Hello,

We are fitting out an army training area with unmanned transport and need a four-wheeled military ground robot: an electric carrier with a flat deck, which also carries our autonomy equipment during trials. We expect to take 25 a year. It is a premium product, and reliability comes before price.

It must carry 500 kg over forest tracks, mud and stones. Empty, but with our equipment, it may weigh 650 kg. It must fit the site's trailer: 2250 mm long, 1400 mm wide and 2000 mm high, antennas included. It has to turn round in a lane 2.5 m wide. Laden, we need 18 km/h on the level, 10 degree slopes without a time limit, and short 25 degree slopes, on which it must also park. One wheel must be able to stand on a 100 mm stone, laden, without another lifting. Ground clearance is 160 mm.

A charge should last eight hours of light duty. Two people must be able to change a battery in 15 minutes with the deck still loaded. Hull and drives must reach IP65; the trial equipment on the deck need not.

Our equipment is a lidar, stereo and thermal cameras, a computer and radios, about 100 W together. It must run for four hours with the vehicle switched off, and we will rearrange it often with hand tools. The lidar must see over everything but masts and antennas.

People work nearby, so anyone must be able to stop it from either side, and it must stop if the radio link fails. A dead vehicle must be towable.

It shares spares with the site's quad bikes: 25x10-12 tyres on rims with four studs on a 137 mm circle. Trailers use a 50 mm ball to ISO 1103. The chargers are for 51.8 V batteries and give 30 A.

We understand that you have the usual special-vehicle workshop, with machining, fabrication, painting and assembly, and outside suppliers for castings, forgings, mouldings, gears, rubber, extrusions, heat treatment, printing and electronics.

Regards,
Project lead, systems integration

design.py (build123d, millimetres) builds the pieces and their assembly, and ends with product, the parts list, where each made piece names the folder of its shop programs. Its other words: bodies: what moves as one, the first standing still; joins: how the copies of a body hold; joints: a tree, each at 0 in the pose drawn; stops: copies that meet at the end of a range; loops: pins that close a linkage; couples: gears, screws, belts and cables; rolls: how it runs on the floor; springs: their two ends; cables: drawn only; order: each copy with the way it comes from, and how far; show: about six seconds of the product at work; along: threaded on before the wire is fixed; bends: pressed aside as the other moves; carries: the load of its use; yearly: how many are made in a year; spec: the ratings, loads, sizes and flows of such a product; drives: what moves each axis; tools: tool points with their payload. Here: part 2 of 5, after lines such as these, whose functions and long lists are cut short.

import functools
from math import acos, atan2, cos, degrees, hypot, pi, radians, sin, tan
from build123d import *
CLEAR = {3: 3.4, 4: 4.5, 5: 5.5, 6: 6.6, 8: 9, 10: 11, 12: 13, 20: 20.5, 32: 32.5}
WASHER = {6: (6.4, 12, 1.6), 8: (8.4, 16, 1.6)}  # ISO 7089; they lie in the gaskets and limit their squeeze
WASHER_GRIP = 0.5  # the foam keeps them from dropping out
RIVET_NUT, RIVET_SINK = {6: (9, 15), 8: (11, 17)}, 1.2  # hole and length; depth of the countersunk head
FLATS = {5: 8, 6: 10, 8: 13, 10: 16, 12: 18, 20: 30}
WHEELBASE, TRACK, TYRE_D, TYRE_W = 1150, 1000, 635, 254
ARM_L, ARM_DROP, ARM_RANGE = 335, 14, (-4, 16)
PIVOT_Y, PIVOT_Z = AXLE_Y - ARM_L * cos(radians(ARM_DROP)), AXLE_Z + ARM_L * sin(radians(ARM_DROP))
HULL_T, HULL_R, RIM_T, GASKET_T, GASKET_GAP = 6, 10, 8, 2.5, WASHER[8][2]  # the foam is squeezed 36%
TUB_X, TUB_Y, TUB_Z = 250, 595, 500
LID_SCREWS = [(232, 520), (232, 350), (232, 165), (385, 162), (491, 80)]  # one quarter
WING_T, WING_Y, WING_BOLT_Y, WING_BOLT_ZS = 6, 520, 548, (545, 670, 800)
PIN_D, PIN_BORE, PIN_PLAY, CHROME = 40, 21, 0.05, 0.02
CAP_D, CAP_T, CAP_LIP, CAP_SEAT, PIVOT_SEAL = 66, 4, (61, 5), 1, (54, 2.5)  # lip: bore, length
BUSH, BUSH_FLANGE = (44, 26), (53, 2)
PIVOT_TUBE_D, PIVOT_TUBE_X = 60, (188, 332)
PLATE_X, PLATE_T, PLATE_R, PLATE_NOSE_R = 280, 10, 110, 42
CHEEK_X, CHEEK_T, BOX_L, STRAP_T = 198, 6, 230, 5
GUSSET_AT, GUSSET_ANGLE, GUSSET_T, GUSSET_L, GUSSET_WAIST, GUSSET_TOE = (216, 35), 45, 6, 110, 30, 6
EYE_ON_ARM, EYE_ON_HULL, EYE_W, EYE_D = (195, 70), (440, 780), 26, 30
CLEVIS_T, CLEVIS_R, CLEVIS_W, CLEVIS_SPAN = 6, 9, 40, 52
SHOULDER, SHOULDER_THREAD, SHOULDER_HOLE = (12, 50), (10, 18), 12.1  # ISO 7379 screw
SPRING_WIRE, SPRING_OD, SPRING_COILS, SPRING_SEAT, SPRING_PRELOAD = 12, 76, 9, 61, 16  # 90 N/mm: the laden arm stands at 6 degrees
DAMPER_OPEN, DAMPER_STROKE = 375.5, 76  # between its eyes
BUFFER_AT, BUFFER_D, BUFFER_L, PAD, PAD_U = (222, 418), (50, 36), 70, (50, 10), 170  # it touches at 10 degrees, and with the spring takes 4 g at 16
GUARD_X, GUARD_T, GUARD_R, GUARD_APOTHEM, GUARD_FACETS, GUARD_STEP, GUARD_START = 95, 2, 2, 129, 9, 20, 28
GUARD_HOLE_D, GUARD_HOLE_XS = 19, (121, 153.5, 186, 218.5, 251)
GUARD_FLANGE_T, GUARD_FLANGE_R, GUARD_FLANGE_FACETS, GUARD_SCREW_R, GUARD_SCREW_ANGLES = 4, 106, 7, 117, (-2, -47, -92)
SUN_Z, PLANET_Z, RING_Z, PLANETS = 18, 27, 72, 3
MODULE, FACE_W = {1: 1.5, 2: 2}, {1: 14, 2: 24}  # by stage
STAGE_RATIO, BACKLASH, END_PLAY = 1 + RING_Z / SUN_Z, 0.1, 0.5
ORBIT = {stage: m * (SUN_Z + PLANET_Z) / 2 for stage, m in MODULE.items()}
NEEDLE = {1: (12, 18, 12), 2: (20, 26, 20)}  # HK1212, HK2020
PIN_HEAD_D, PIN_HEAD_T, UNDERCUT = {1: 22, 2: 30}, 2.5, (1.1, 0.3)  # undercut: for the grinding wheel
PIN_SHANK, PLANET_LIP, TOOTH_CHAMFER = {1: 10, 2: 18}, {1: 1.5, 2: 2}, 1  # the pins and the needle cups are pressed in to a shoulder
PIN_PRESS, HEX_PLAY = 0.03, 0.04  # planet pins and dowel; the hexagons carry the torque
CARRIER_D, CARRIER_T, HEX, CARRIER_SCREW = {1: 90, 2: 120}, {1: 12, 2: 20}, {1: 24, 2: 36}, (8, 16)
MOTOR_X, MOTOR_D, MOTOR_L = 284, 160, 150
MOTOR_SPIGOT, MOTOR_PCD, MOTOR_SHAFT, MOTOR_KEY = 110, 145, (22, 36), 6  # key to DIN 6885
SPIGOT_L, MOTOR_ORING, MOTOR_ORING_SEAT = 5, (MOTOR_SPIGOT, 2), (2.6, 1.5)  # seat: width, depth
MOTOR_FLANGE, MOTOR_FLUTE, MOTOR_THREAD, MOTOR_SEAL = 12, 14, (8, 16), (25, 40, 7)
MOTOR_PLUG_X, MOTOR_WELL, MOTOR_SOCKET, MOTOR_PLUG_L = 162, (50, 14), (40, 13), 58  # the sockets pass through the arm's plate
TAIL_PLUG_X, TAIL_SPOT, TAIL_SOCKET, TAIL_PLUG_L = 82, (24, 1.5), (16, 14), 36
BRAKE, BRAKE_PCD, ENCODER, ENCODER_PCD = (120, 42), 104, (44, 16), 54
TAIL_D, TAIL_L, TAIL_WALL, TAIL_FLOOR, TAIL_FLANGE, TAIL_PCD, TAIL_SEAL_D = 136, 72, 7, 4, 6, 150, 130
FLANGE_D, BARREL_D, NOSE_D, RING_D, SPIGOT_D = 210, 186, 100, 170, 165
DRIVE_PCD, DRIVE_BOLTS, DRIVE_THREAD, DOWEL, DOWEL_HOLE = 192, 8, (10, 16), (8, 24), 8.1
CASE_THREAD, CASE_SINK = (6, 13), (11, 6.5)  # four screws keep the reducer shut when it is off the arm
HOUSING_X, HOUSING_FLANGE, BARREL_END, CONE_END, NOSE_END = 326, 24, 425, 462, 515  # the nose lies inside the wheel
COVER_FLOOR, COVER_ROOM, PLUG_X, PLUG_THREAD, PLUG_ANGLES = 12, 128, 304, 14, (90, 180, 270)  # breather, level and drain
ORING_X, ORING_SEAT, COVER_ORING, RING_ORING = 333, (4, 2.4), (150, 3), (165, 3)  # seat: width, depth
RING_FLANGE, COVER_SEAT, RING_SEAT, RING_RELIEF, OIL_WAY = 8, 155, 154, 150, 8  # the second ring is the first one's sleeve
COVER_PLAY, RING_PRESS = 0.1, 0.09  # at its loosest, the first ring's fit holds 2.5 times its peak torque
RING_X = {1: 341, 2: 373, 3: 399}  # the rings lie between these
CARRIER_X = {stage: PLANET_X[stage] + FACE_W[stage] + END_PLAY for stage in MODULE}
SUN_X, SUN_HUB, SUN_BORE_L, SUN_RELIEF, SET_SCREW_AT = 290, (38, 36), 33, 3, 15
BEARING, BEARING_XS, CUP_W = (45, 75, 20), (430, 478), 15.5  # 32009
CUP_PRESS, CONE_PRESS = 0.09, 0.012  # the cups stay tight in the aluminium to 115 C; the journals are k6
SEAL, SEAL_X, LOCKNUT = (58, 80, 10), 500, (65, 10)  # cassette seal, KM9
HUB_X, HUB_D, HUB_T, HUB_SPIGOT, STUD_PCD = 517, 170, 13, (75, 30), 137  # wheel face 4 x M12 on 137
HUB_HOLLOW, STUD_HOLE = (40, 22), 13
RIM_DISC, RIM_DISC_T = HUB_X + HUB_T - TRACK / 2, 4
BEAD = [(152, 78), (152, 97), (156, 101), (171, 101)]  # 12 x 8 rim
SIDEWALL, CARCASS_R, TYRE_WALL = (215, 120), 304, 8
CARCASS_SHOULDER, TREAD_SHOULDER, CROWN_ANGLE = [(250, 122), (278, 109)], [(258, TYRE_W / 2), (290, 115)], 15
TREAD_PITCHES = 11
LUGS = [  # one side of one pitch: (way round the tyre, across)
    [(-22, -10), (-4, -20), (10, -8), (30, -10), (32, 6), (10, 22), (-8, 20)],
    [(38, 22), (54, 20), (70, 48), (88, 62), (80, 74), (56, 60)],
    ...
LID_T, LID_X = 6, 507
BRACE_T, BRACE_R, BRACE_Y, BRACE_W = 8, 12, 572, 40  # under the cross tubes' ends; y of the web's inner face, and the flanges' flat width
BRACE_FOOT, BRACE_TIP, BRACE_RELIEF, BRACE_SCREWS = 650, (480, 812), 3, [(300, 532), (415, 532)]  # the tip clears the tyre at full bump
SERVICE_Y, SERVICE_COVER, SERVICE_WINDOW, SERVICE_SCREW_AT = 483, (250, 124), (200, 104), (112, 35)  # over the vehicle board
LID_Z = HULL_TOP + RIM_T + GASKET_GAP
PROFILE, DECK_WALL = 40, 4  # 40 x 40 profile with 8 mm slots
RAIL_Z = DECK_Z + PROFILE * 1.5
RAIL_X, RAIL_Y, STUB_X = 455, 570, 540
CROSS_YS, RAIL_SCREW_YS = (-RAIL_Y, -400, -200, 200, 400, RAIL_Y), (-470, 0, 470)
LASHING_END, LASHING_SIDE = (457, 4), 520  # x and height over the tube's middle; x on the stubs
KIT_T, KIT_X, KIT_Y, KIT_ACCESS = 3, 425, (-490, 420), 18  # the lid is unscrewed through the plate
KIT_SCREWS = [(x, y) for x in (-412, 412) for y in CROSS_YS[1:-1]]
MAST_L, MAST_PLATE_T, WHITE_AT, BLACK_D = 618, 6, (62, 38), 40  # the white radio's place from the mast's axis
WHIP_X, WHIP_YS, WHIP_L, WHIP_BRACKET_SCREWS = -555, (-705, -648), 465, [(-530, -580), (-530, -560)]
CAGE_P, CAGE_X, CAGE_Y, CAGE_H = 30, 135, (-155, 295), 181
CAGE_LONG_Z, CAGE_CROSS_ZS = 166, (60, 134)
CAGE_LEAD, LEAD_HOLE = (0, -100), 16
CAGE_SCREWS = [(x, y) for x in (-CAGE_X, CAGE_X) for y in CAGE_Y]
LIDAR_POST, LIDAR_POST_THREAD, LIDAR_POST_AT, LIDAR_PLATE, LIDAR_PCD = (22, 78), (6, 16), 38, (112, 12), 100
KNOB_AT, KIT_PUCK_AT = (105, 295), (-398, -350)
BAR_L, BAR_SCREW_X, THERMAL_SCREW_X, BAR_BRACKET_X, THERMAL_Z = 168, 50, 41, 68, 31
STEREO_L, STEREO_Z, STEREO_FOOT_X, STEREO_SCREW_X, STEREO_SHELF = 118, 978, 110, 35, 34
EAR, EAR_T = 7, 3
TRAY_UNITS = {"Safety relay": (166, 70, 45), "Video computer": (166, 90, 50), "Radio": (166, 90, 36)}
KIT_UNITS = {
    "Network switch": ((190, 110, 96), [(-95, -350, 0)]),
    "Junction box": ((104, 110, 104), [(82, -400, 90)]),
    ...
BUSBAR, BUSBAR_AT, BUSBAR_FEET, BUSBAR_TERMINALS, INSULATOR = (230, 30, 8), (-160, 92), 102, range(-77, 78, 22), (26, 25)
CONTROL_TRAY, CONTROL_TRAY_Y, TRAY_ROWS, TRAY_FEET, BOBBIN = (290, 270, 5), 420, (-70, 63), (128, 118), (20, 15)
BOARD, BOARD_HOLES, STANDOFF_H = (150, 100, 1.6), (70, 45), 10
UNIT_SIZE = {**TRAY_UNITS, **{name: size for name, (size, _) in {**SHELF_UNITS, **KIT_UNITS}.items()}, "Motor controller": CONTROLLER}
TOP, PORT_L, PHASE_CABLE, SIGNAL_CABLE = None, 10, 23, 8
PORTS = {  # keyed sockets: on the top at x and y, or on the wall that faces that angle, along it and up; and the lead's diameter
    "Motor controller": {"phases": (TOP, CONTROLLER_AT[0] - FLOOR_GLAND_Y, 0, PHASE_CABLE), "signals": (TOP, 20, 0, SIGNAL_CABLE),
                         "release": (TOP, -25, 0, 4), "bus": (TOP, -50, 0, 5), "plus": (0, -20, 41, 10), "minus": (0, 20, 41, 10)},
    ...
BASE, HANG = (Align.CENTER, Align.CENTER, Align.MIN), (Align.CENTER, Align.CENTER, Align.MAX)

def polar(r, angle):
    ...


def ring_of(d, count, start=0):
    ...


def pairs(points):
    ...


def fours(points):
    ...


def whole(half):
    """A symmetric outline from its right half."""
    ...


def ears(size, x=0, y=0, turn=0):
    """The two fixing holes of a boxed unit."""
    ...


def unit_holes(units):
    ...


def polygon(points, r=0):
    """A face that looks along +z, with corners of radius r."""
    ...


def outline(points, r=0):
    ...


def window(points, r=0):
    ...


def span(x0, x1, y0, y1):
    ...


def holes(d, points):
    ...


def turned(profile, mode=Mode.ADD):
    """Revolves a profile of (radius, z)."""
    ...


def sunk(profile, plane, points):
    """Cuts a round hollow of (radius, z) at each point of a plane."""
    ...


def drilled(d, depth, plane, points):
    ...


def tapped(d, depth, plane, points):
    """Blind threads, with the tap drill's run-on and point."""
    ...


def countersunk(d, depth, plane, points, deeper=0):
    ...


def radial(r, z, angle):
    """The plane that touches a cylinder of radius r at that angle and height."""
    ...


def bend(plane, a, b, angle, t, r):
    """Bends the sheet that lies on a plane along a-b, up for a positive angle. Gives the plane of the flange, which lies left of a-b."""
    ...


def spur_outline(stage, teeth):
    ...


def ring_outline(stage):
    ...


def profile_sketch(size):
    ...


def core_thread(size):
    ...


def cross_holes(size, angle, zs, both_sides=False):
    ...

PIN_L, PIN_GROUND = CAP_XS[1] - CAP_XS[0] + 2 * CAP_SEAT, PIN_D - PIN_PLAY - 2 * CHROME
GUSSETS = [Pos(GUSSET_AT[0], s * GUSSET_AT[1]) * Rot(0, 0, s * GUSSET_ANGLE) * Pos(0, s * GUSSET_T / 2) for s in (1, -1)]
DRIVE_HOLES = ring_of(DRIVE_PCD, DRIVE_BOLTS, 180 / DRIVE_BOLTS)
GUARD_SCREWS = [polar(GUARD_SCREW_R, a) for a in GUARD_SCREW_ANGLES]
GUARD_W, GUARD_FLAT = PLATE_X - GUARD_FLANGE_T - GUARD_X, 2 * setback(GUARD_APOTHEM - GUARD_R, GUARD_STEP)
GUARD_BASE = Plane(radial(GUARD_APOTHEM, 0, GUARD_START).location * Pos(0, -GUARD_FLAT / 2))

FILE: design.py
def make_drive_plate():
    lean = degrees(acos((PLATE_NOSE_R - PLATE_R) / ARM_L))
    x, y = polar(PLATE_R, lean)
    with BuildPart() as p:
        with BuildSketch():
            Circle(PLATE_NOSE_R)
            outline([polar(PLATE_NOSE_R, -lean), (ARM_L + x, -y), (ARM_L + x, y), polar(PLATE_NOSE_R, lean)])
            with Locations(EYE_ON_ARM):
                RectangleRounded(CLEVIS_SPAN + 32, CLEVIS_W + 10, 8)
            with Locations(*[place * Pos(GUSSET_L / 2, 0) for place in GUSSETS]):
                RectangleRounded(GUSSET_L + 16, GUSSET_T + 16, 8)
            with Locations((ARM_L, 0)):
                Circle(PLATE_R)
                with Locations(*GUARD_SCREWS):
                    Circle(13)
                holes(8, GUARD_SCREWS)
                holes(CLEAR[10], DRIVE_HOLES)
            holes(SPIGOT_D + 0.4, [(ARM_L, 0)])
            holes(PIVOT_TUBE_D + 0.4, [(0, 0)])
            holes(12.5, [EYE_ON_ARM])
        extrude(amount=PLATE_T)
    return p.part


def make_arm_cheek():
    with BuildPart() as p:
        with BuildSketch():
            Circle(PLATE_NOSE_R)
            outline(span(0, BOX_L, -PLATE_NOSE_R, PLATE_NOSE_R))
            holes(PIVOT_TUBE_D + 0.4, [(0, 0)])
        extrude(amount=CHEEK_T)
    return p.part


STRAP_W = PLATE_X - CHEEK_X - CHEEK_T


def make_arm_strap():
    with BuildPart() as p:
        with BuildSketch():
            outline(span(-4, BOX_L - 4, -STRAP_W / 2, STRAP_W / 2))
        extrude(amount=STRAP_T)
    return p.part


def make_arm_web():
    """Closes the box against twist."""
    with BuildPart() as p:
        with BuildSketch():
            Rectangle(STRAP_W, PIVOT_TUBE_D)
            holes(6.5, [(0, 0)])  # vent
        extrude(amount=STRAP_T)
    return p.part


def make_arm_gusset():
    """Leads the box's twist out past the drive's bolts; it stands on y = 0."""
    with BuildPart() as p:
        with BuildSketch():
            outline([(0, 0), (GUSSET_L, 0), (GUSSET_L, GUSSET_TOE), (GUSSET_L / 2, GUSSET_WAIST), (8, STRAP_W), (0, STRAP_W)])
        extrude(amount=GUSSET_T)
    return p.part


def make_buffer_pad():
    """Spreads the bump stop's push over strap and cheek."""
    with BuildPart() as p:
        with BuildSketch():
            RectangleRounded(PAD[0], PAD[0], 3)
        extrude(amount=PAD[1])
    return p.part


def make_damper_lug():
    """A channel whose two feet are welded to the drive plate; the eye lies between them."""
    flat, half = CLEVIS_SPAN / 2 - CLEVIS_R, CLEVIS_W / 2
    with BuildPart() as p:
        with BuildSketch():
            Rectangle(2 * flat, CLEVIS_W)
            holes(12.5, [(0, 0)])
        extrude(amount=CLEVIS_T)
        for side in (1, -1):
            foot = bend(Plane.XY, (side * flat, side * half), (side * flat, -side * half), -90, CLEVIS_T, CLEVIS_R)
            with BuildSketch(foot):
                Rectangle(CLEVIS_W, EYE_W + 0.2 - CLEVIS_R, align=Align.MIN)
            extrude(amount=CLEVIS_T)
    return p.part


def make_pivot_pin():
    """The bolt clamps it between the caps and the lugs, so the lugs' holes needn't be in line. Its hard chrome runs in the bushes."""
    r, bore = PIN_GROUND / 2, PIN_BORE / 2
    with BuildPart() as p:
        turned([(bore + 1, 0), (r - 0.5, 0), (r, 0.5), (r, PIN_L - 0.5), (r - 0.5, PIN_L), (bore + 1, PIN_L), (bore, PIN_L - 1), (bore, 1)])
    return p.part


def make_thrust_cap():
    """The bush's flange and the seal run on z = 0, and the lip keeps the mud off them."""
    r, bore, seat, (lip, length) = CAP_D / 2, PIN_BORE / 2, PIN_D / 2, CAP_LIP
    with BuildPart() as p:
        turned([(bore, -CAP_T), (r - 1, -CAP_T), (r, 1 - CAP_T), (r, length - 0.5), (r - 0.5, length), (lip / 2 + 0.5, length), (lip / 2, length - 0.5), (lip / 2, 0),
                (seat, 0), (seat, -CAP_SEAT), (bore, -CAP_SEAT)])
    return p.part


def make_guard():
    """Perforated facets round the motor; z runs along the axle."""
    facet = GUARD_BASE
    with BuildPart() as p:
        for k in range(GUARD_FACETS):
            if k:
                facet = bend(facet, (0, GUARD_FLAT), (GUARD_W, GUARD_FLAT), -GUARD_STEP, GUARD_T, GUARD_R)
            with BuildSketch(facet):
                Rectangle(GUARD_W, GUARD_FLAT, align=Align.MIN)
                holes(GUARD_HOLE_D, [(GUARD_W / 2 + x - GUARD_HOLE_XS[2], GUARD_FLAT / 2) for x in GUARD_HOLE_XS])
            extrude(amount=GUARD_T)
    return p.part


def make_guard_flange():
    first, last = GUARD_START + GUARD_STEP / 2, GUARD_START - GUARD_STEP * (GUARD_FLANGE_FACETS - 0.5)
    corner = (GUARD_APOTHEM + GUARD_T + 1) / cos(radians(GUARD_STEP / 2))
    with BuildPart() as p:
        with BuildSketch():
            with BuildLine():
                Polyline(polar(GUARD_FLANGE_R, first), *[polar(corner, first - k * GUARD_STEP) for k in range(GUARD_FLANGE_FACETS + 1)], polar(GUARD_FLANGE_R, last))
                ThreePointArc(*[polar(GUARD_FLANGE_R, a) for a in (last, (first + last) / 2, first)])
            make_face()
            holes(CLEAR[8], GUARD_SCREWS)
        extrude(amount=GUARD_FLANGE_T)
    return p.part


def arm_point(u, v, swing=0):
    """Distance from the middle and height of a point on the arm."""
    x, y = polar(hypot(u, v), degrees(atan2(v, u)) - ARM_DROP + swing)
    return PIVOT_Y + x, PIVOT_Z + y


def damper_length(swing=0):
    y, z = arm_point(*EYE_ON_ARM, swing)
    return hypot(EYE_ON_HULL[0] - y, EYE_ON_HULL[1] - z)


DAMPER_L = damper_length()
SPRING_L = DAMPER_L - 2 * SPRING_SEAT


def make_spring():
    with BuildPart() as p:
        turned(span(SPRING_OD / 2 - SPRING_WIRE, SPRING_OD / 2, 0, SPRING_L))
    return p.part


# ================================================================ Wheel drive: z points outward along the axle, x toward the pivot
# Each reducer holds 0.4 l of 75W-90 gear oil, filled to its level plug.
MOTOR_HOLES, CASE_HOLES, DOWEL_AT = ring_of(MOTOR_PCD, 4, 45), ring_of(DRIVE_PCD, 4, 45), [(DRIVE_PCD / 2, 0)]
JOINT_X, DOWEL_SEAT = HOUSING_X - RING_FLANGE, (DOWEL[1] - RING_FLANGE) / 2
STUDS, OIL_WAYS = ring_of(STUD_PCD, 4, 45), ring_of(COVER_ROOM, 4)
TAIL_HOLES, BRAKE_HOLES, ENCODER_HOLES = ring_of(TAIL_PCD, 4, 22.5), ring_of(BRAKE_PCD, 3, 60), ring_of(ENCODER_PCD, 2, 90)
COVER_L, FIRST_RING_L, SECOND_RING_L = RING_X[1] - MOTOR_X - 0.2, FACE_W[1] + 2, RING_X[3] - JOINT_X - 0.2  # the flanges always meet
CARRIER_SCREW_X, BARREL_PLUGS, BARREL_BORE = CARRIER_X[2] + CARRIER_T[2] / 2, PLUG_ANGLES[::2], 140  # a key reaches the set screw through a plug's hole


def o_ring_groove(r, z):
    width, depth = ORING_SEAT
    return [(r, z - width / 2), (r - depth, z - width / 2), (r - depth, z + width / 2), (r, z + width / 2)]


def make_input_cover():
    """Carries the motor, whose screws end blind in it, and closes the reducer."""
    seat, joint = PLATE_X + PLATE_T - MOTOR_X, JOINT_X - MOTOR_X
    spigot, flange, boss, room = SPIGOT_D / 2, FLANGE_D / 2, (COVER_SEAT - COVER_PLAY) / 2, COVER_ROOM / 2
    pilot, (width, depth) = MOTOR_SPIGOT / 2, MOTOR_ORING_SEAT
    with BuildPart() as p:
        turned([(pilot + width, 0), (spigot - 0.5, 0), (spigot, 0.5), (spigot, seat), (flange - 1, seat), (flange, seat + 1), (flange, joint - 2),
                (flange - 2, joint), (boss, joint), *o_ring_groove(boss, ORING_X - MOTOR_X), (boss, COVER_L - 2), (boss - 0.8, COVER_L), (room, COVER_L),
                (room, COVER_FLOOR), (22, COVER_FLOOR), (22, SPIGOT_L + 0.5), (pilot, SPIGOT_L + 0.5), (pilot, depth), (pilot + width, depth)])
        drilled(CLEAR[10], joint, Plane.XY.offset(joint), DRIVE_HOLES)
        drilled(CLEAR[6], joint, Plane.XY.offset(joint), CASE_HOLES)
        drilled(*CASE_SINK, -Plane.XY.offset(seat), CASE_HOLES)
        drilled(DOWEL_HOLE, DOWEL_SEAT + 1, Plane.XY.offset(joint), DOWEL_AT)
        tapped(*MOTOR_THREAD, -Plane.XY, MOTOR_HOLES)
        for angle in PLUG_ANGLES:
            drilled(10, PLUG_THREAD, radial(flange, PLUG_X - MOTOR_X, angle), [(0, 0)])
            drilled(9, flange - room + 1, radial(flange, PLUG_X - MOTOR_X, angle), [(0, 0)])
    return p.part


def make_reducer_housing():
    rings, barrel, cone, end = (x - HOUSING_X for x in (RING_X[3], BARREL_END, CONE_END, NOSE_END))
    inner, outer = (x - HOUSING_X for x in BEARING_XS)
    flange, bore, room, cup, seal = FLANGE_D / 2, RING_D / 2, BARREL_BORE / 2, (BEARING[1] - CUP_PRESS) / 2, SEAL[1] / 2
    with BuildPart() as p:
        turned([(bore + 0.8, 0), (flange - 1, 0), (flange, 1), (flange, HOUSING_FLANGE - 2), (flange - 2, HOUSING_FLANGE), (BARREL_D / 2, HOUSING_FLANGE),
                (BARREL_D / 2, barrel), (NOSE_D / 2, cone), (NOSE_D / 2, end - 1), (NOSE_D / 2 - 1, end), (seal + 1, end), (seal, end - 2),
                (seal, SEAL_X - HOUSING_X), (cup + 0.5, SEAL_X - HOUSING_X), (cup, SEAL_X - HOUSING_X - 0.5), (cup, outer), (cup - 3.5, outer),
                (cup - 3.5, inner + BEARING[2]), (cup, inner + BEARING[2]), (cup, inner - 1), (cup + 1, inner - 2), (55, inner - 2), (room, inner - 10),
                (room, rings), (bore, rings), (bore, 2)])
        tapped(*DRIVE_THREAD, -Plane.XY, DRIVE_HOLES)
        tapped(*CASE_THREAD, -Plane.XY, CASE_HOLES)
        drilled(DOWEL[0] - PIN_PRESS, DOWEL_SEAT, -Plane.XY, DOWEL_AT)
        for angle in BARREL_PLUGS:
            drilled(10, BARREL_D / 2 - room + 1, radial(BARREL_D / 2, CARRIER_SCREW_X - HOUSING_X, angle), [(0, 0)])
    return p.part


def ring_tips(stage):
    return MODULE[stage] * (RING_Z / 2 - 1)


def make_first_ring():
    """Ground outside, and pressed into the second ring against a shoulder."""
    r, tips, length, lead = (RING_SEAT + RING_PRESS) / 2, ring_tips(1), FIRST_RING_L, TOOTH_CHAMFER
    with BuildPart() as p:
        turned([(tips + lead, 0), (r - 0.5, 0), (r, 0.5), (r, length - 1), (r - 0.5, length), (tips - 0.2, length), (tips - 0.2, lead + 0.2)])
        extrude(ring_outline(1), length, mode=Mode.SUBTRACT)
        drilled(OIL_WAY, length, Plane.XY.offset(length), OIL_WAYS)
    return p.part


def make_second_ring():
    """The drive's bolts clamp its flange between cover and housing, which carries both rings' torque without play."""
    r, flange, tips, length, lead = RING_D / 2 - 0.03, FLANGE_D / 2, ring_tips(2), SECOND_RING_L, TOOTH_CHAMFER
    first, teeth = RING_X[1] - JOINT_X, RING_X[2] - JOINT_X
    cover, seat, relief = COVER_SEAT / 2, RING_SEAT / 2, RING_RELIEF / 2
    with BuildPart() as p:
        turned([(cover + 0.8, 0), (flange - 1, 0), (flange, 1), (flange, RING_FLANGE - 1), (flange - 1, RING_FLANGE), (r, RING_FLANGE),
                *o_ring_groove(r, ORING_X - JOINT_X), (r, length - 1), (r - 1, length), (tips + lead, length), (tips - 0.2, length - lead - 0.2), (tips - 0.2, teeth),
                (relief, teeth), (relief, first + FIRST_RING_L), (seat, first + FIRST_RING_L), (seat, first + 1), (cover, first), (cover, 2)])
        extrude(ring_outline(2), length, mode=Mode.SUBTRACT)
        for d, points in ((CLEAR[10], DRIVE_HOLES), (CLEAR[6], CASE_HOLES), (DOWEL_HOLE, DOWEL_AT)):
            drilled(d, RING_FLANGE, Plane.XY.offset(RING_FLANGE), points)
    return p.part


def edge_off(r, z, size):
    """Turns a chamfer on teeth or corners of radius r at the end z; a negative size, at their upper end."""
    turned([(r - abs(size), z), (r + 1, z), (r + 1, z + size * (1 + 1 / abs(size)))], Mode.SUBTRACT)


def tip_radius(stage, teeth):
    return MODULE[stage] * (teeth / 2 + 1)


SUN_TEETH = (RING_X[1] - SUN_X, CARRIER_X[1] - END_PLAY - SUN_X)
KEYWAY_TO = MOTOR_SHAFT[0] / 2 + 2.8


def make_first_sun():
    bore, (hub_d, hub_l) = MOTOR_SHAFT[0] / 2, SUN_HUB
    relief = SUN_BORE_L - SUN_RELIEF
    with BuildPart() as p:
        turned([(bore + 0.5, 0), (hub_d / 2 - 0.5, 0), (hub_d / 2, 0.5), (hub_d / 2, hub_l - 4), (hub_d / 2 - 3.5, hub_l), (11, hub_l), (11, SUN_TEETH[0]),
                (0, SUN_TEETH[0]), (0, SUN_BORE_L), (KEYWAY_TO + 0.7, SUN_BORE_L), (KEYWAY_TO + 0.7, relief), (bore, relief), (bore, 0.5)])
        extrude(Plane.XY.offset(SUN_TEETH[0]) * spur_outline(1, SUN_Z), SUN_TEETH[1] - SUN_TEETH[0])
        edge_off(tip_radius(1, SUN_Z), SUN_TEETH[1], -TOOTH_CHAMFER)
        extrude(polygon(span(0, KEYWAY_TO, -MOTOR_KEY / 2, MOTOR_KEY / 2)), relief, mode=Mode.SUBTRACT)
        drilled(5, hub_d / 2, radial(hub_d / 2, SET_SCREW_AT, 0), [(0, 0)])
    return p.part


PILOT_L = 13
SECOND_SUN_L = CARRIER_X[2] - END_PLAY - CARRIER_X[1]


def undercut(r, z):
    width, depth = UNDERCUT
    return [(r - depth, z), (r - depth, z + width), (r, z + width)]


def make_second_sun():
    pilot = NEEDLE[1][0] / 2
    with BuildPart() as p:
        with BuildSketch():
            RegularPolygon((HEX[1] - HEX_PLAY) / 2, 6, major_radius=False)
        extrude(amount=CARRIER_T[1])
        extrude(Plane.XY.offset(CARRIER_T[1]) * spur_outline(2, SUN_Z), SECOND_SUN_L - CARRIER_T[1])
        edge_off(HEX[1] / 2 + 2, 0, 2.5)
        edge_off(tip_radius(2, SUN_Z), SECOND_SUN_L, -TOOTH_CHAMFER)
        end = SECOND_SUN_L + PILOT_L
        turned([(0, SECOND_SUN_L), *undercut(pilot, SECOND_SUN_L), (pilot, end - 1), (pilot - 0.5, end), (0, end)])
    return p.part


def planet(stage):
    bore, width, (relief, depth) = NEEDLE[stage][1] / 2, FACE_W[stage], UNDERCUT
    seat, lip = width - PLANET_LIP[stage], bore - 1.5
    with BuildPart() as p:
        extrude(spur_outline(stage, PLANET_Z), width)
        turned([(0, 0), (bore + 0.4, 0), (bore, 0.4), (bore, seat - relief), (bore + depth, seat - relief), (bore + depth, seat), (lip, seat), (lip, width), (0, width)],
               Mode.SUBTRACT)
        edge_off(tip_radius(stage, PLANET_Z), 0, TOOTH_CHAMFER)
        edge_off(tip_radius(stage, PLANET_Z), width, -TOOTH_CHAMFER)
    return p.part


def make_first_planet():
    return planet(1)


def make_second_planet():
    return planet(2)


def race_length(stage):
    return FACE_W[stage] + 2 * END_PLAY


def planet_pin(stage):
    """z = 0 is the underside of its head. Its shoulder sets the planet's end play."""
    r, shank, head, race = NEEDLE[stage][0] / 2, PIN_SHANK[stage] / 2, PIN_HEAD_D[stage] / 2, race_length(stage)
    length = race + CARRIER_T[stage]
    with BuildPart() as p:
        turned([(0, -PIN_HEAD_T), (head - 0.5, -PIN_HEAD_T), (head, 0.5 - PIN_HEAD_T), (head, 0), *undercut(r, 0), (r, race - 0.5), (r - 0.3, race),
                *undercut(shank, race), (shank, length - 1), (shank - 0.4, length), (0, length)])
    return p.part


def make_first_planet_pin():
    return planet_pin(1)


def make_second_planet_pin():
    return planet_pin(2)


PIN_MOUTH = 0.3


def carrier(stage):
    r, t, flat, hole = CARRIER_D[stage] / 2, CARRIER_T[stage], HEX[stage] / 2, (PIN_SHANK[stage] - PIN_PRESS) / 2
    with BuildPart() as p:
        turned([(flat - 1, 0), (r - 1, 0), (r, 1), (r, t - 1), (r - 1, t), (flat + 1, t), (flat - 1, t - 2)])
        with BuildSketch():
            RegularPolygon(flat, 6, major_radius=False)
        extrude(amount=t, mode=Mode.SUBTRACT)
        sunk([(0, 0), (hole + PIN_MOUTH, 0), (hole, -PIN_MOUTH), (hole, -t), (0, -t)], -Plane.XY, ring_of(2 * ORBIT[stage], PLANETS))
        if stage == 2:  # a set screw holds it on the shaft, so that it comes off for the locknut
            drilled(CLEAR[CARRIER_SCREW[0]], r - flat - CARRIER_SCREW[1], radial(r, t / 2, 90), [(0, 0)])
            drilled(CARRIER_SCREW[0], r - flat + 1, radial(r, t / 2, 90), [(0, 0)])
    return p.part


def make_first_carrier():
    return carrier(1)


def make_second_carrier():
    return carrier(2)


HEX_BLANK_R = 20.7  # the hexagon's corners are turned off
SHAFT_THREAD = (CARRIER_T[2], BEARING_XS[0] - CARRIER_X[2] + 1)
SHAFT_SHOULDER, SHAFT_RELIEF = BEARING_XS[1] + BEARING[2] - CARRIER_X[2], 3


def make_output_shaft():
    shoulder, hub = SHAFT_SHOULDER, HUB_X - CARRIER_X[2]
    face, end = hub + HUB_T, hub + HUB_T + HUB_SPIGOT[1]
    thread, journal, land, flange, spigot, needle = BEARING[0] / 2, (BEARING[0] + CONE_PRESS) / 2, SEAL[0] / 2, HUB_D / 2, HUB_SPIGOT[0] / 2, NEEDLE[1][1] / 2
    (start, relief), hollow, floor = SHAFT_THREAD, HUB_HOLLOW[0] / 2, end - HUB_HOLLOW[1]
    with BuildPart() as p:
        turned([(0, PILOT_L), (needle, PILOT_L), (needle, 0.5), (needle + 0.5, 0), (HEX_BLANK_R - 3, 0), (HEX_BLANK_R, 3), (HEX_BLANK_R, start),
                (thread - 1, start), (thread, start + 1), (thread, relief), (thread - 1.2, relief), (thread - 1.2, relief + SHAFT_RELIEF), (journal, relief + SHAFT_RELIEF),
                (journal, shoulder - SHAFT_RELIEF), (thread - UNDERCUT[1], shoulder - SHAFT_RELIEF), (thread - UNDERCUT[1], shoulder),
                (land - 1, shoulder), (land, shoulder + 2), (land, hub), (flange - 1, hub), (flange, hub + 1), (flange, face - 1),
                (flange - 1, face), (spigot, face), (spigot, end - 4), (spigot - 4, end), (hollow + 2, end), (hollow, end - 2), (hollow, floor), (0, floor)])
        with BuildSketch():
            Circle(thread)
            RegularPolygon((HEX[2] - HEX_PLAY) / 2, 6, major_radius=False, mode=Mode.SUBTRACT)
        extrude(amount=start, mode=Mode.SUBTRACT)
        drilled(STUD_HOLE, HUB_T, Plane.XY.offset(face), STUDS)
    return p.part


def make_tail_cover():
    """z = 0 is its closed end."""
    r, flange = TAIL_D / 2, MOTOR_D / 2
    with BuildPart() as p:
        turned([(0, 0), (r - 8, 0), (r, 8), (r, TAIL_L - TAIL_FLANGE), (flange, TAIL_L - TAIL_FLANGE), (flange, TAIL_L), (TAIL_SEAL_D / 2, TAIL_L),
                (TAIL_SEAL_D / 2, TAIL_L - GASKET_GAP), (r - TAIL_WALL, TAIL_L - GASKET_GAP), (r - TAIL_WALL, TAIL_FLOOR + 6), (r - TAIL_WALL - 6, TAIL_FLOOR), (0, TAIL_FLOOR)])
        drilled(CLEAR[5], TAIL_FLANGE, Plane.XY.offset(TAIL_L), TAIL_HOLES)
        drilled(*TAIL_SPOT, radial(r, TAIL_PLUG_X - TAIL_X, 0), [(0, 0)])  # a flat seat for the socket's seal
        drilled(TAIL_SOCKET[0], TAIL_WALL + 3, radial(r, TAIL_PLUG_X - TAIL_X, 0), [(0, 0)])
    return p.part


def make_tail_gasket():
    return sleeve(TAIL_D - 2 * TAIL_WALL, TAIL_SEAL_D - 0.4, GASKET_T)


MOTOR_BACK = MOTOR_X - MOTOR_L
TAIL_X = MOTOR_BACK - TAIL_L
MOTOR_PAD, TAIL_PAD = MOTOR_D / 2 - MOTOR_WELL[1], TAIL_D / 2 - TAIL_SPOT[1]


# ---------------------------------------------------------------- Bought parts of the drive
def keyed_shell(plane, d, height):
    """A round socket with a key."""
    with BuildSketch(plane) as s:
        Circle(d / 2)
        Circle(0.4 * d, mode=Mode.SUBTRACT)
        with Locations((0.4 * d, 0)):
            Rectangle(0.15 * d, 0.1 * d)
    extrude(s.sketch, height)


def make_motor_stator():
    """Case, end shields, bearings and winding; z = 0 is its mounting face."""
    r, spigot, seal, floor = MOTOR_D / 2, MOTOR_SPIGOT / 2 - 0.02, MOTOR_SEAL[1] / 2, SPIGOT_L - MOTOR_SEAL[2]
    with BuildPart() as p:
        turned([(12.55, floor), (seal, floor), (seal, SPIGOT_L - 0.5), (seal + 0.5, SPIGOT_L), (spigot - 0.5, SPIGOT_L), (spigot, SPIGOT_L - 0.5), (spigot, 0), (r, 0),
                (r, -MOTOR_L), (12.55, -MOTOR_L), (12.55, 18 - MOTOR_L), (62, 18 - MOTOR_L), (62, 38 - MOTOR_L), (46, 38 - MOTOR_L), (46, -38), (62, -38), (62, -18),
                (12.55, -18)])
        for z in range(-92, -30, 12):
            turned(span(r - 4, r + 1, z, z + 6), Mode.SUBTRACT)  # cooling ribs
        with BuildSketch(Plane.XY.offset(-MOTOR_FLANGE)):
            with PolarLocations(MOTOR_PCD / 2 + MOTOR_FLUTE / 2, len(MOTOR_HOLES), 45):
                SlotCenterToCenter(MOTOR_FLUTE, MOTOR_FLUTE)  # the way in for its screws
        extrude(amount=-MOTOR_L, mode=Mode.SUBTRACT)
        drilled(CLEAR[MOTOR_THREAD[0]], MOTOR_FLANGE, Plane.XY, MOTOR_HOLES)
        drilled(*MOTOR_WELL, radial(r, MOTOR_PLUG_X - MOTOR_X, 0), [(0, 0)])
        keyed_shell(radial(MOTOR_PAD, MOTOR_PLUG_X - MOTOR_X, 0), *MOTOR_SOCKET)
        drilled(5, 12, Plane.XY.offset(12 - MOTOR_L), TAIL_HOLES + BRAKE_HOLES)
    return p.part


def make_tail_socket():
    """z = 0 is its sealing shoulder."""
    d, height = TAIL_SOCKET
    with BuildPart() as p:
        Cylinder(d / 2, 8, align=HANG)
        with BuildSketch():
            RegularPolygon(d / 2 + 2, 6, major_radius=False)
        extrude(amount=3)
        keyed_shell(Plane.XY.offset(3), d, height - 3)
    return p.part


PLUG_GRIP, PLUG_TAIL = 10, 20


def make_plug(d, length, cable):
    """z = 0 is the mouth of its socket, whose thread is d. The coupling nut is drawn in one with it"""
    r, nut, nose, bore = d / 2, d / 2 + 3, 0.39 * d, cable / 2 + 0.25
    with BuildPart() as p:
        turned([(r, -PLUG_GRIP), (nut, -PLUG_GRIP), (nut, 10), (r, 12), (r, length - 12), (bore + 2, length), (bore, length), (bore, length - PLUG_TAIL),
                (0, length - PLUG_TAIL), (0, 2 - PLUG_GRIP), (nose - 1, 2 - PLUG_GRIP), (nose, 3 - PLUG_GRIP), (nose, 0), (r, 0)])
        extrude(polygon(span(0.3 * d, 0.4 * d, -0.06 * d, 0.06 * d)), -PLUG_GRIP, mode=Mode.SUBTRACT)  # keyway
    return p.part


TAIL_SHAFT_L = BRAKE[1] + ENCODER[1] - 2

def make_motor_rotor():
    shaft, length = MOTOR_SHAFT[0] / 2 - 0.005, MOTOR_SHAFT[1]
    brake, end = -MOTOR_L - 20, -MOTOR_L - TAIL_SHAFT_L
    with BuildPart() as p:
        turned([(0, length), (shaft - 1, length), (shaft, length - 1), (shaft, SUN_X - MOTOR_X), (12.5, SUN_X - MOTOR_X), (12.5, -18.2), (16, -18.2),
                (16, -38), (45, -38), (45, 38 - MOTOR_L), (16, 38 - MOTOR_L), (16, 18.2 - MOTOR_L), (12.5, 18.2 - MOTOR_L), (12.5, -MOTOR_L),
                (10, -MOTOR_L), (10, brake), (5, brake), (5, end), (0, end)])
        extrude(Plane.XY.offset(9) * polygon(span(0, KEYWAY_TO - 0.3, 0.01 - MOTOR_KEY / 2, MOTOR_KEY / 2 - 0.01)), 24)  # key
        extrude(Plane.XY.offset(brake) * polygon(span(8.5, 11, -10, 10)), 20, mode=Mode.SUBTRACT)  # flat for the brake's hub
    return p.part


def make_brake_body():
    """z = 0 lies on the motor's back."""
    r, length = BRAKE[0] / 2, BRAKE[1]
    with BuildPart() as p:
        turned([(20, 0), (r, 0), (r, 2 - length), (r - 2, -length), (8, -length), (8, -21), (20, -21), (20, -13), (46, -13), (46, -5), (20, -5)])
        drilled(CLEAR[5], length, Plane.XY, BRAKE_HOLES)
        drilled(3, 8, Plane((0, 0, -length), x_dir=(1, 0, 0), z_dir=(0, 0, -1)), ENCODER_HOLES)
    return p.part


def make_brake_disc():
    with BuildPart() as p:
        turned([(0, 0), (17, 0), (17, -5.2), (45, -5.2), (45, -12.8), (17, -12.8), (17, -20), (0, -20)])
        with BuildSketch():
            Circle(10.02)
            window(span(8.52, 11, -10, 10))
        extrude(amount=-20, mode=Mode.SUBTRACT)
    return p.part


def make_encoder_body():
    r, length = ENCODER[0] / 2, ENCODER[1]
    with BuildPart() as p:
        with BuildSketch():
            SlotOverall(ENCODER_PCD + 10, 12, rotation=90)
            holes(CLEAR[3], ENCODER_HOLES)
        extrude(amount=-2)
        Cylinder(r, length, align=HANG)
        turned([(0, 0), (6, 0), (6, -3), (14, -3), (14, -13), (6, -13), (6, -15), (0, -15)], Mode.SUBTRACT)
    return p.part


def make_encoder_ring():
    with BuildPart() as p:
        turned(span(5.02, 13.5, -12.5, -3.5))
    return p.part


def make_bearing_cone():
    """With its rollers; z = 0 is its back face."""
    bore, _, width = BEARING
    with BuildPart() as p:
        turned([(bore / 2, 0), (29, 0), (29, 2), (35, width - CUP_W), (31.2, width - 1), (26, width - 1), (26, width), (bore / 2, width)])
    return p.part


def make_bearing_cup():
    _, outside, width = BEARING
    with BuildPart() as p:
        turned([(35.04, width - CUP_W), (outside / 2, width - CUP_W), (outside / 2, width), (31.24, width), (31.24, width - 1)])
    return p.part


def sleeve(bore, outside, length):
    with BuildPart() as p:
        turned(span(bore / 2, outside / 2, 0, length))
    return p.part


def make_needle_bearing(stage):
    bore, outside, width = NEEDLE[stage]
    return sleeve(bore + 0.03, outside + 0.04, width)


def make_shaft_seal(bore, outside, width):
    with BuildPart() as p:
        turned([(bore / 2, 2), (bore / 2 + 2, 2), (bore / 2 + 4, width - 3), (outside / 2 - 2, width - 3), (outside / 2 - 2, 0), (outside / 2 + 0.02, 0),
                (outside / 2 + 0.02, width), (bore / 2, width)])
    return p.part


def make_locknut():
    with BuildPart() as p:
        turned([(BEARING[0] / 2, 0), (LOCKNUT[0] / 2, 0), (LOCKNUT[0] / 2, LOCKNUT[1] - 3), (28, LOCKNUT[1]), (BEARING[0] / 2, LOCKNUT[1])])
        with PolarLocations(LOCKNUT[0] / 2, 4):
            Box(5, 6, LOCKNUT[1], align=BASE, mode=Mode.SUBTRACT)
    return p.part


def make_o_ring(bore, cord):
    with BuildPart() as p:
        Torus((bore + cord) / 2, cord / 2)
    return p.part


def make_dowel():
    r, length = DOWEL[0] / 2, DOWEL[1]
    with BuildPart() as p:
        turned([(0, 0), (r - 0.5, 0), (r, 0.5), (r, length - 0.5), (r - 0.5, length), (0, length)])
    return p.part


def make_oil_plug():
    with BuildPart() as p:
        turned([(0, 0), (5, 0), (5, -9), (4.4, -10), (0, -10)])
        socket(5, 0, 5)
    return p.part


def make_breather():
    """It seals on its taper thread, as the plugs do."""
    with BuildPart() as p:
        turned([(0, -10), (4.4, -10), (5, -9), (5, 9), (8, 9), (8, 17), (6, 19), (0, 19)])
        with BuildSketch(Plane.XY.offset(2)):
            RegularPolygon(7, 6, major_radius=False)
        extrude(amount=5)
    return p.part


def make_wheel_stud():
    """z = 0 is the underside of its head."""
    with BuildPart() as p:
        turned([(0, -4), (9, -4), (9, 0), (6.52, 0), (6.52, HUB_T - 1), (6, HUB_T - 1), (6, 35), (5, 36), (0, 36)])
    return p.part


def make_wheel_nut():
    with BuildPart() as p:
        with BuildSketch():
            RegularPolygon(FLATS[12] / 2, 6, major_radius=False)
        extrude(amount=14)
        Cylinder(12.5, 2.5, align=BASE)
        drilled(12, 14, Plane.XY.offset(14), [(0, 0)])
    return p.part


def make_upper_damper_bolt():
    r, length = SHOULDER[0] / 2 - 0.015, SHOULDER[1]
    with BuildPart() as p:
        turned([(0, -length - 16), (4, -length - 16), (5, -length - 15), (5, -length), (r, -length), (r, 0), (9, 0), (9, 8), (8, 9), (0, 9)])
        socket(6, 9, 5)
    return p.part


def make_pivot_bush():
    (outside, length), (flange, t) = BUSH, BUSH_FLANGE
    with BuildPart() as p:
        turned([(PIN_D / 2, t), (flange / 2, t), (flange / 2, 0), (outside / 2 + 0.02, 0), (outside / 2 + 0.02, t - length), (PIN_D / 2, t - length)])
    return p.part


def damper_eye(z):
    r, half, lead = EYE_D / 2, EYE_W / 2, 1.5
    section = polygon([(-half, z), (half, z), (half, z + r - lead), (half - lead, z + r), (lead - half, z + r), (-half, z + r - lead)])
    revolve(Plane.XZ * section, Axis((0, 0, z), (1, 0, 0)))
    drilled(12.1, EYE_W, Plane.YZ.offset(half), [(0, z)])


ROD_RANGE = [DAMPER_OPEN - DAMPER_STROKE - DAMPER_L, DAMPER_OPEN - DAMPER_L]
DAMPER_MOUTH, PISTON_Z = 150, 185


def make_damper_body():
    """z = 0 is the lower eye. The piston's rebound cushion ends the droop; at full bump 5 of the stroke are left."""
    floor, roof = PISTON_Z - ROD_RANGE[1], PISTON_Z + 14 - ROD_RANGE[0]
    with BuildPart() as p:
        turned([(7.03, DAMPER_MOUTH), (19, DAMPER_MOUTH), (21, DAMPER_MOUTH + 2), (21, DAMPER_L - 34), (10, DAMPER_L - 26), (10, DAMPER_L - 10),
                (0, DAMPER_L - 10), (0, roof), (18, roof), (18, floor), (7.03, floor)])
        damper_eye(DAMPER_L)
    return p.part


def make_damper_rod():
    with BuildPart() as p:
        turned([(0, 10), (10, 10), (10, SPRING_SEAT - 16), (39, SPRING_SEAT - 5), (39, SPRING_SEAT), (25, SPRING_SEAT), (25, SPRING_SEAT + 6),
                (7, SPRING_SEAT + 6), (7, PISTON_Z), (17.97, PISTON_Z), (17.97, PISTON_Z + 14), (0, PISTON_Z + 14)])
        damper_eye(0)
    return p.part


def make_spring_collar():
    with BuildPart() as p:
        turned([(21, -6), (25, -6), (25, 0), (39, 0), (39, 10), (21, 10)])
        with PolarLocations(39, 6):
            Box(8, 7, 10, align=BASE, mode=Mode.SUBTRACT)
    return p.part


def make_bump_stop():
    base, tip = (d / 2 for d in BUFFER_D)
    with BuildPart() as p:
        turned([(0, -18), (4, -18), (4, 0), (base, 0), (base, 14), (tip, BUFFER_L), (0, BUFFER_L)])
    return p.part


# ================================================================ Wheel: z = 0 is its middle plane
def make_rim():
    lip, disc = BEAD[-1], RIM_DISC
    seat = [lip, *reversed(BEAD[:-1]), (152, 66), (136, 50)]
    back = [(lip[0], lip[1] + 3), (155, lip[1] + 3), (149, 98), (149, 67), (133, 51)]
    with BuildPart() as p:
        turned([*seat, *[(r, -z) for r, z in reversed(seat)], *[(r, -z) for r, z in back], (133, disc + 8), (112, disc + 12), (92, disc),
                (HUB_SPIGOT[0] / 2 + 0.1, disc), (HUB_SPIGOT[0] / 2 + 0.1, disc + RIM_DISC_T), (91, disc + RIM_DISC_T), (111, disc + 16), (133, disc + 12), *reversed(back)])
        drilled(CLEAR[12], 30, Plane.XY.offset(disc + 20), STUDS)
        drilled(20, 30, Plane.XY.offset(disc + 20), ring_of(214, 8, 22.5))
        with Locations(Pos(142, 0, 60) * Rot(0, -45, 0)):
            Cylinder(4.5, 30, align=BASE)  # valve
    return p.part


def tyre_section(foot, arcs, crown_r):
    """Straight lines through foot, arcs through pairs of points up to the shoulder, and a crown about the wheel's centre."""
    points = [foot[-1], *arcs, polar(crown_r, CROWN_ANGLE)]
    with BuildSketch(Plane.XZ) as s:
        with BuildLine():
            for side in (1, -1):
                Polyline(*[(r, side * z) for r, z in foot])
                for k in range(0, len(points) - 1, 2):
                    ThreePointArc(*[(r, side * z) for r, z in points[k : k + 3]])
            CenterArc((0, 0), crown_r, -CROWN_ANGLE, 2 * CROWN_ANGLE)
        make_face()
    return s.sketch


def make_tyre():
    step = 360 / TREAD_PITCHES
    with BuildPart() as envelope:
        revolve(tyre_section([(200, 0), (200, 100), TREAD_SHOULDER[0]], TREAD_SHOULDER[1:], TYRE_D / 2), Axis.Z)
    lugs = []
    for side, lug in ((side, lug) for side in (1, -1) for lug in LUGS):
        middle = sum(way for way, _ in lug) / len(lug)
        angle = degrees(middle / (TYRE_D / 2)) + (step / 2 if side < 0 else 0)
        foot = Plane((262, 0, 0), x_dir=(0, 1, 0), z_dir=(1, 0, 0))
        block = Solid.extrude(foot * polygon([(way - middle, side * across) for way, across in lug]), (70, 0, 0))
        lugs += [solid.transformed(rotate=(0, 0, angle + k * step)) for solid in (Rot(0, 0, 180) * envelope.part & block).solids() for k in range(TREAD_PITCHES)]
    inside = [(r - TYRE_WALL * (r > 260), z - TYRE_WALL) for r, z in (SIDEWALL, *CARCASS_SHOULDER)]
    with BuildPart() as p:
        revolve(tyre_section([(152, 0), *BEAD], [SIDEWALL, *CARCASS_SHOULDER], CARCASS_R), Axis.Z)
        add(lugs, clean=False)
        revolve(tyre_section([(140, 0), (140, 78), (160, 78), (176, 92)], inside, CARCASS_R - TYRE_WALL), Axis.Z, mode=Mode.SUBTRACT, clean=False)
    return p.part


# ================================================================ Deck
SERVICE_SCREWS = fours([SERVICE_SCREW_AT])


def make_lid():
    with BuildPart() as p:
        with BuildSketch():
            RectangleRounded(2 * LID_X, 2 * TUB_Y, 6)
            holes(CLEAR[8], fours(LID_SCREWS + BRACE_SCREWS))
            with Locations((0, SERVICE_Y)):
                RectangleRounded(*SERVICE_WINDOW, 6, mode=Mode.SUBTRACT)
                holes(6, SERVICE_SCREWS)
        extrude(amount=LID_T)
    return p.part


def make_service_cover():
    with BuildPart() as p:
        with BuildSketch():
            RectangleRounded(*SERVICE_COVER, 6)
            holes(CLEAR[6], SERVICE_SCREWS)
        extrude(amount=LID_T)
    return p.part


def make_service_gasket():
    with BuildPart() as p:
        with BuildSketch():
            RectangleRounded(*SERVICE_COVER, 6)
            RectangleRounded(*SERVICE_WINDOW, 6, mode=Mode.SUBTRACT)
            holes(WASHER[6][1] - WASHER_GRIP, SERVICE_SCREWS)
        extrude(amount=GASKET_T)
    return p.part


def make_right_deck_brace():
    """Holds up a cross tube's end through the lid. x is the distance from the robot's middle, y the height, and z points outward from the web's inner face."""
    root = BRACE_T + BRACE_R
    wall, top, end = TUB_X + WING_T + root, LID_Z - root, BRACE_TIP[0]
    start, high, inner = wall + BRACE_RELIEF, top - BRACE_RELIEF, BRACE_Y - BRACE_R
    with BuildPart() as p:
        with BuildSketch():
            outline([(wall, BRACE_FOOT), BRACE_TIP, (end, top), (wall, top)])
        extrude(amount=BRACE_T)
        foot = bend(Plane.XY, (wall, BRACE_FOOT), (wall, high), -90, BRACE_T, BRACE_R)
        with BuildSketch(foot):
            outline(span(0, high - BRACE_FOOT, 0, BRACE_W))
            holes(CLEAR[10], [(z - BRACE_FOOT, inner - WING_BOLT_Y) for z in WING_BOLT_ZS[1:]])
        extrude(amount=BRACE_T)
        shelf = bend(Plane.XY, (start, top), (end, top), -90, BRACE_T, BRACE_R)
        with BuildSketch(shelf):
            outline(span(0, end - start, 0, BRACE_W))
            holes(8, [(x - start, inner - y) for x, y in BRACE_SCREWS])
        extrude(amount=BRACE_T)
    return p.part


def make_left_deck_brace():
    right = make_right_deck_brace()
    with BuildPart() as p:
        add(right)
        mirror(about=Plane.YZ, mode=Mode.REPLACE)
    return p.part


def deck_tube(length, threads):
    with BuildPart() as p:
        with BuildSketch():
            RectangleRounded(PROFILE, PROFILE, 2)
            Rectangle(PROFILE - 2 * DECK_WALL, PROFILE - 2 * DECK_WALL, mode=Mode.SUBTRACT)
        extrude(amount=length / 2, both=True)
        for d, side, points in threads:
            r = RIVET_NUT[d][0] / 2
            sunk([(0, 0), (r + RIVET_SINK, 0), (r, -RIVET_SINK), (r, -DECK_WALL), (0, -DECK_WALL)], radial(PROFILE / 2, 0, side), points)
    return p.part


LONG_TUBE_L, CROSS_TUBE_L = 2 * RAIL_Y - PROFILE, 2 * STUB_X
# Rivet nuts in the tubes' walls: size, side (0 outward, 90 up, 270 down), and (way along, offset).
LONG_TUBE_THREADS = [(8, 90, [(y, 0) for y in RAIL_SCREW_YS])]
CROSS_TUBE_THREADS = [
    (8, 0, pairs([(BAR_SCREW_X, 0)])),
    (8, 0, pairs([(LASHING_END[0], -LASHING_END[1])])),
    (8, 90, pairs([(LASHING_SIDE, 0)])),
    (6, 270, [(-x, y + RAIL_Y) for x, y in WHIP_BRACKET_SCREWS]),
]


def make_long_deck_tube():
    return deck_tube(LONG_TUBE_L, LONG_TUBE_THREADS)


def make_cross_deck_tube():
    return deck_tube(CROSS_TUBE_L, CROSS_TUBE_THREADS)


SIDE_RAIL_L, CROSS_RAIL_L = 2 * RAIL_Y + PROFILE, 2 * RAIL_X - PROFILE
CAGE_LONG_L, CAGE_CROSS_L = CAGE_Y[1] - CAGE_Y[0] - CAGE_P, 2 * CAGE_X - CAGE_P
# Lengths of profile: size, length, depth of the threads in its ends, and cross holes as (side, places, counterbored from both sides).
BARS = {
    "Side rail": (PROFILE, SIDE_RAIL_L, 0, [(0, [SIDE_RAIL_L / 2 + y for y in CROSS_YS], False), (90, [SIDE_RAIL_L / 2 + y for y in RAIL_SCREW_YS], False)]),
    "Cross rail": (PROFILE, CROSS_RAIL_L, 22, []),
    "Mast": (PROFILE, MAST_L, 22, []),
    "Camera bar": (PROFILE, BAR_L, 0, [(0, [BAR_L / 2 - BAR_SCREW_X, BAR_L / 2 + BAR_SCREW_X], False)]),
    "Stereo bar": (PROFILE, STEREO_L, 0, []),
    "Cage post": (CAGE_P, CAGE_H, 11, [(0, CAGE_CROSS_ZS, True), (90, [CAGE_LONG_Z], True)]),
    "Cage long rail": (CAGE_P, CAGE_LONG_L, 18, []),
    "Cage cross rail": (CAGE_P, CAGE_CROSS_L, 18, []),
}


def bar(name):
    size, length, thread_l, crossings = BARS[name]
    with BuildPart() as p:
        extrude(profile_sketch(size), length)
        for plane in (Plane.XY.offset(length), -Plane.XY) if thread_l else ():
            drilled(core_thread(size), thread_l, plane, [(0, 0)])
        for side, zs, both_sides in crossings:
            cross_holes(size, side, zs, both_sides)
    return p.part


def make_side_rail():
    return bar("Side rail")


def make_cross_rail():
    return bar("Cross rail")


def make_mast():
    return bar("Mast")


def make_camera_bar():
    return bar("Camera bar")


def make_stereo_bar():
    return bar("Stereo bar")


def make_cage_post():
    return bar("Cage post")


def make_cage_long_rail():
    return bar("Cage long rail")


def make_cage_cross_rail():
    return bar("Cage cross rail")


def make_kit_plate():
    with BuildPart() as p:
        with BuildSketch():
            outline(span(-KIT_X, KIT_X, *KIT_Y), 10)
            holes(CLEAR[6], KIT_SCREWS + CAGE_SCREWS)
            holes(CLEAR[5], unit_holes(KIT_UNITS))
            holes(CLEAR[12], [KIT_PUCK_AT])
            holes(KIT_ACCESS, [(x, y) for x, y in fours(LID_SCREWS) if abs(x) < KIT_X and KIT_Y[0] < y < KIT_Y[1]])
        extrude(amount=KIT_T)
    return p.part


LIDAR_POSTS, LIDAR_HOLES, IMU = fours([(LIDAR_POST_AT, LIDAR_POST_AT)]), ring_of(LIDAR_PCD - 4, 4), (36, 36, 32)


def make_cage_top():
    with BuildPart() as p:
        with BuildSketch():
            outline(span(-CAGE_X - CAGE_P / 2, CAGE_X + CAGE_P / 2, CAGE_Y[0] - CAGE_P / 2, CAGE_Y[1] + CAGE_P / 2), 4)
            holes(CLEAR[6], CAGE_SCREWS + LIDAR_POSTS)
            holes(CLEAR[6], pairs([KNOB_AT]))
            holes(CLEAR[5], ears(IMU))
            holes(LEAD_HOLE, [CAGE_LEAD])  # the lidar's and the inertial sensor's leads
        extrude(amount=KIT_T)
    return p.part


def make_lidar_post():
    (d, length), edge = LIDAR_POST, 0.5
    with BuildPart() as p:
        turned([(0, 0), (d / 2 - edge, 0), (d / 2, edge), (d / 2, length - edge), (d / 2 - edge, length), (0, length)])
        for plane in (Plane.XY.offset(length), -Plane.XY):
            tapped(*LIDAR_POST_THREAD, plane, [(0, 0)])
    return p.part


def make_lidar_plate():
    size, t = LIDAR_PLATE
    with BuildPart() as p:
        with BuildSketch():
            RectangleRounded(size, size, 10)
            holes(4, LIDAR_HOLES)
        extrude(amount=t)
        countersunk(6, t, Plane.XY.offset(t), LIDAR_POSTS)
    return p.part


def make_mast_plate():
    x, y = WHITE_AT
    with BuildPart() as p:
        with BuildSketch():
            outline([(-20, -20), (x + 24, -20), (x + 24, y + 24), (x - 24, y + 24), (-20, 20)], 6)
            holes(CLEAR[8], [(0, 0)])
            holes(6, [(PROFILE, 0)])
            holes(16.5, [WHITE_AT])  # N-type socket
        extrude(amount=MAST_PLATE_T)
    return p.part


def make_whip_bracket():
    """The origin lies under the front whip."""
    with BuildPart() as p:
        with BuildSketch():
            outline([(-20, WHIP_YS[0] - WHIP_YS[1] - 20), (20, WHIP_YS[0] - WHIP_YS[1] - 20), (40, 40), (40, 100), (10, 100), (-20, 30)], 6)
            holes(CLEAR[12], [(0, y - WHIP_YS[1]) for y in WHIP_YS])
            holes(CLEAR[6], [(x - WHIP_X, y - WHIP_YS[1]) for x, y in WHIP_BRACKET_SCREWS])
        extrude(amount=LID_T)
    return p.part


def make_stereo_plate():
    """y = 0 is the middle of the front rail."""
    top = STEREO_Z - RAIL_Z
    with BuildPart() as p:
        with BuildSketch():
            outline(whole([(139, -16), (139, 20), (STEREO_L / 2, top + 20)]), 3)
            holes(CLEAR[6], pairs([(STEREO_FOOT_X, 0), (STEREO_SCREW_X, top)]))
        extrude(amount=KIT_T)
    return p.part


def make_stereo_holder():
    """A half-round foot on the stereo bar's face (z = 0), and a shelf for the camera."""
    with BuildPart() as p:
        with BuildSketch():
            with Locations((0, STEREO_SHELF)):
                Circle(50)
            window(span(-60, 60, STEREO_SHELF, 100))
            holes(CLEAR[6], [(0, 0)])
        extrude(amount=6)
        with BuildSketch():
            outline(span(-50, 50, STEREO_SHELF - 6, STEREO_SHELF))
        extrude(amount=40)
        with Locations(*pairs([(21, 0)])):
            Box(18, 7.6, 3, align=HANG)  # tongues in the bar's slot, against turning
        drilled(7, 6, Plane((0, STEREO_SHELF, 24), z_dir=(0, 1, 0)), [(0, 0)])
    return p.part


def make_thermal_holder():
    """It stands on y = 0; the camera looks along z."""
    with BuildPart() as p:
        with BuildSketch():
            outline(whole([(THERMAL_SCREW_X + 11, 0), (THERMAL_SCREW_X + 11, 6), (30, 6), (23, THERMAL_Z + 23)]), 2)
            holes(36.4, [(0, THERMAL_Z)])
        extrude(amount=18, both=True)
        drilled(CLEAR[6], 6, Plane((0, 6, 0), x_dir=(1, 0, 0), z_dir=(0, 1, 0)), pairs([(THERMAL_SCREW_X, 0)]))
        drilled(6, 16, Plane.YZ.offset(32), [(THERMAL_Z, -10)])  # the lead's way out
    return p.part


# ================================================================ Electrics
BOARD_SCREWS = fours([BOARD_HOLES]) + [(0, s * BOARD_HOLES[1]) for s in (1, -1)]


def make_control_tray():
    with BuildPart() as p:
        with BuildSketch():
            RectangleRounded(*CONTROL_TRAY[:2], 10)
            holes(CLEAR[6], fours([TRAY_FEET]))
            holes(5, [point for y in TRAY_ROWS for point in ears(TRAY_UNITS["Radio"], 0, y)])
            holes(3, [(x, TRAY_ROWS[1] + y) for x, y in BOARD_SCREWS])
        extrude(amount=CONTROL_TRAY[2])
    return p.part


def make_busbar():
    with BuildPart() as p:
        with BuildSketch():
            RectangleRounded(*BUSBAR[:2], 4)
            holes(CLEAR[6], pairs([(BUSBAR_FEET, 0)]))
            holes(8, [(x, 0) for x in BUSBAR_TERMINALS])
        extrude(amount=BUSBAR[2])
    return p.part


def make_vehicle_board():
    with BuildPart() as p:
        with BuildSketch():
            Rectangle(*BOARD[:2])
            holes(3.2, BOARD_SCREWS)
        extrude(amount=BOARD[2])
    return p.part


# ================================================================ Bought units
def boxed(size, r=6, edge=2):
    """A case on two fixing ears."""
    length, width, height = size
    with BuildSketch() as case:
        RectangleRounded(length, width, r)
    body = extrude(case.sketch, height)
    chamfer(body.edges().group_by(Axis.Z)[-1], edge)
    with BuildSketch() as foot:
        RectangleRounded(length + 4 * EAR, 24, 4)
        holes(CLEAR[5], ears(size))
    extrude(foot.sketch, EAR_T)


def studs(d, height, z, points):
    with Locations(*[(x, y, z) for x, y in points]):
        Cylinder(d / 2, height, align=BASE)


def ribs(size, count, depth):
    """Cooling grooves along the top of a case."""
    with Locations((0, 0, size[2])), GridLocations(0, size[1] / (count + 1), 1, count):
        Box(size[0] - 24, size[1] / (count + 1) / 2, depth, align=HANG, mode=Mode.SUBTRACT)


def lid_seam(size, z):
    with BuildSketch(Plane.XY.offset(z)) as s:
        Rectangle(size[0] + 2, size[1] + 2)
        RectangleRounded(size[0] - 2, size[1] - 2, 5, mode=Mode.SUBTRACT)
    extrude(s.sketch, 1.5, mode=Mode.SUBTRACT)


def port_plane(name, key):
    (side, a, b, _), size = PORTS[name][key], UNIT_SIZE[name]
    return Plane((a, b, size[2])) if side is TOP else Plane(Rot(0, 0, side) * Pos(size[side % 180 // 90] / 2, a, b) * Rot(0, 90, 0))


def ports(name):
    for key, (*_, cable) in PORTS.get(name, {}).items():
        keyed_shell(port_plane(name, key), max(8, round(1.6 * cable)), PORT_L)


FUSE_WAYS = [-37.5 + 25 * k for k in range(4)]


def make_fuse_holder(size):
    with BuildPart() as p:
        boxed(size)
        studs(12, 10, size[2], pairs([(size[0] / 4, 0)]))
    return p.part
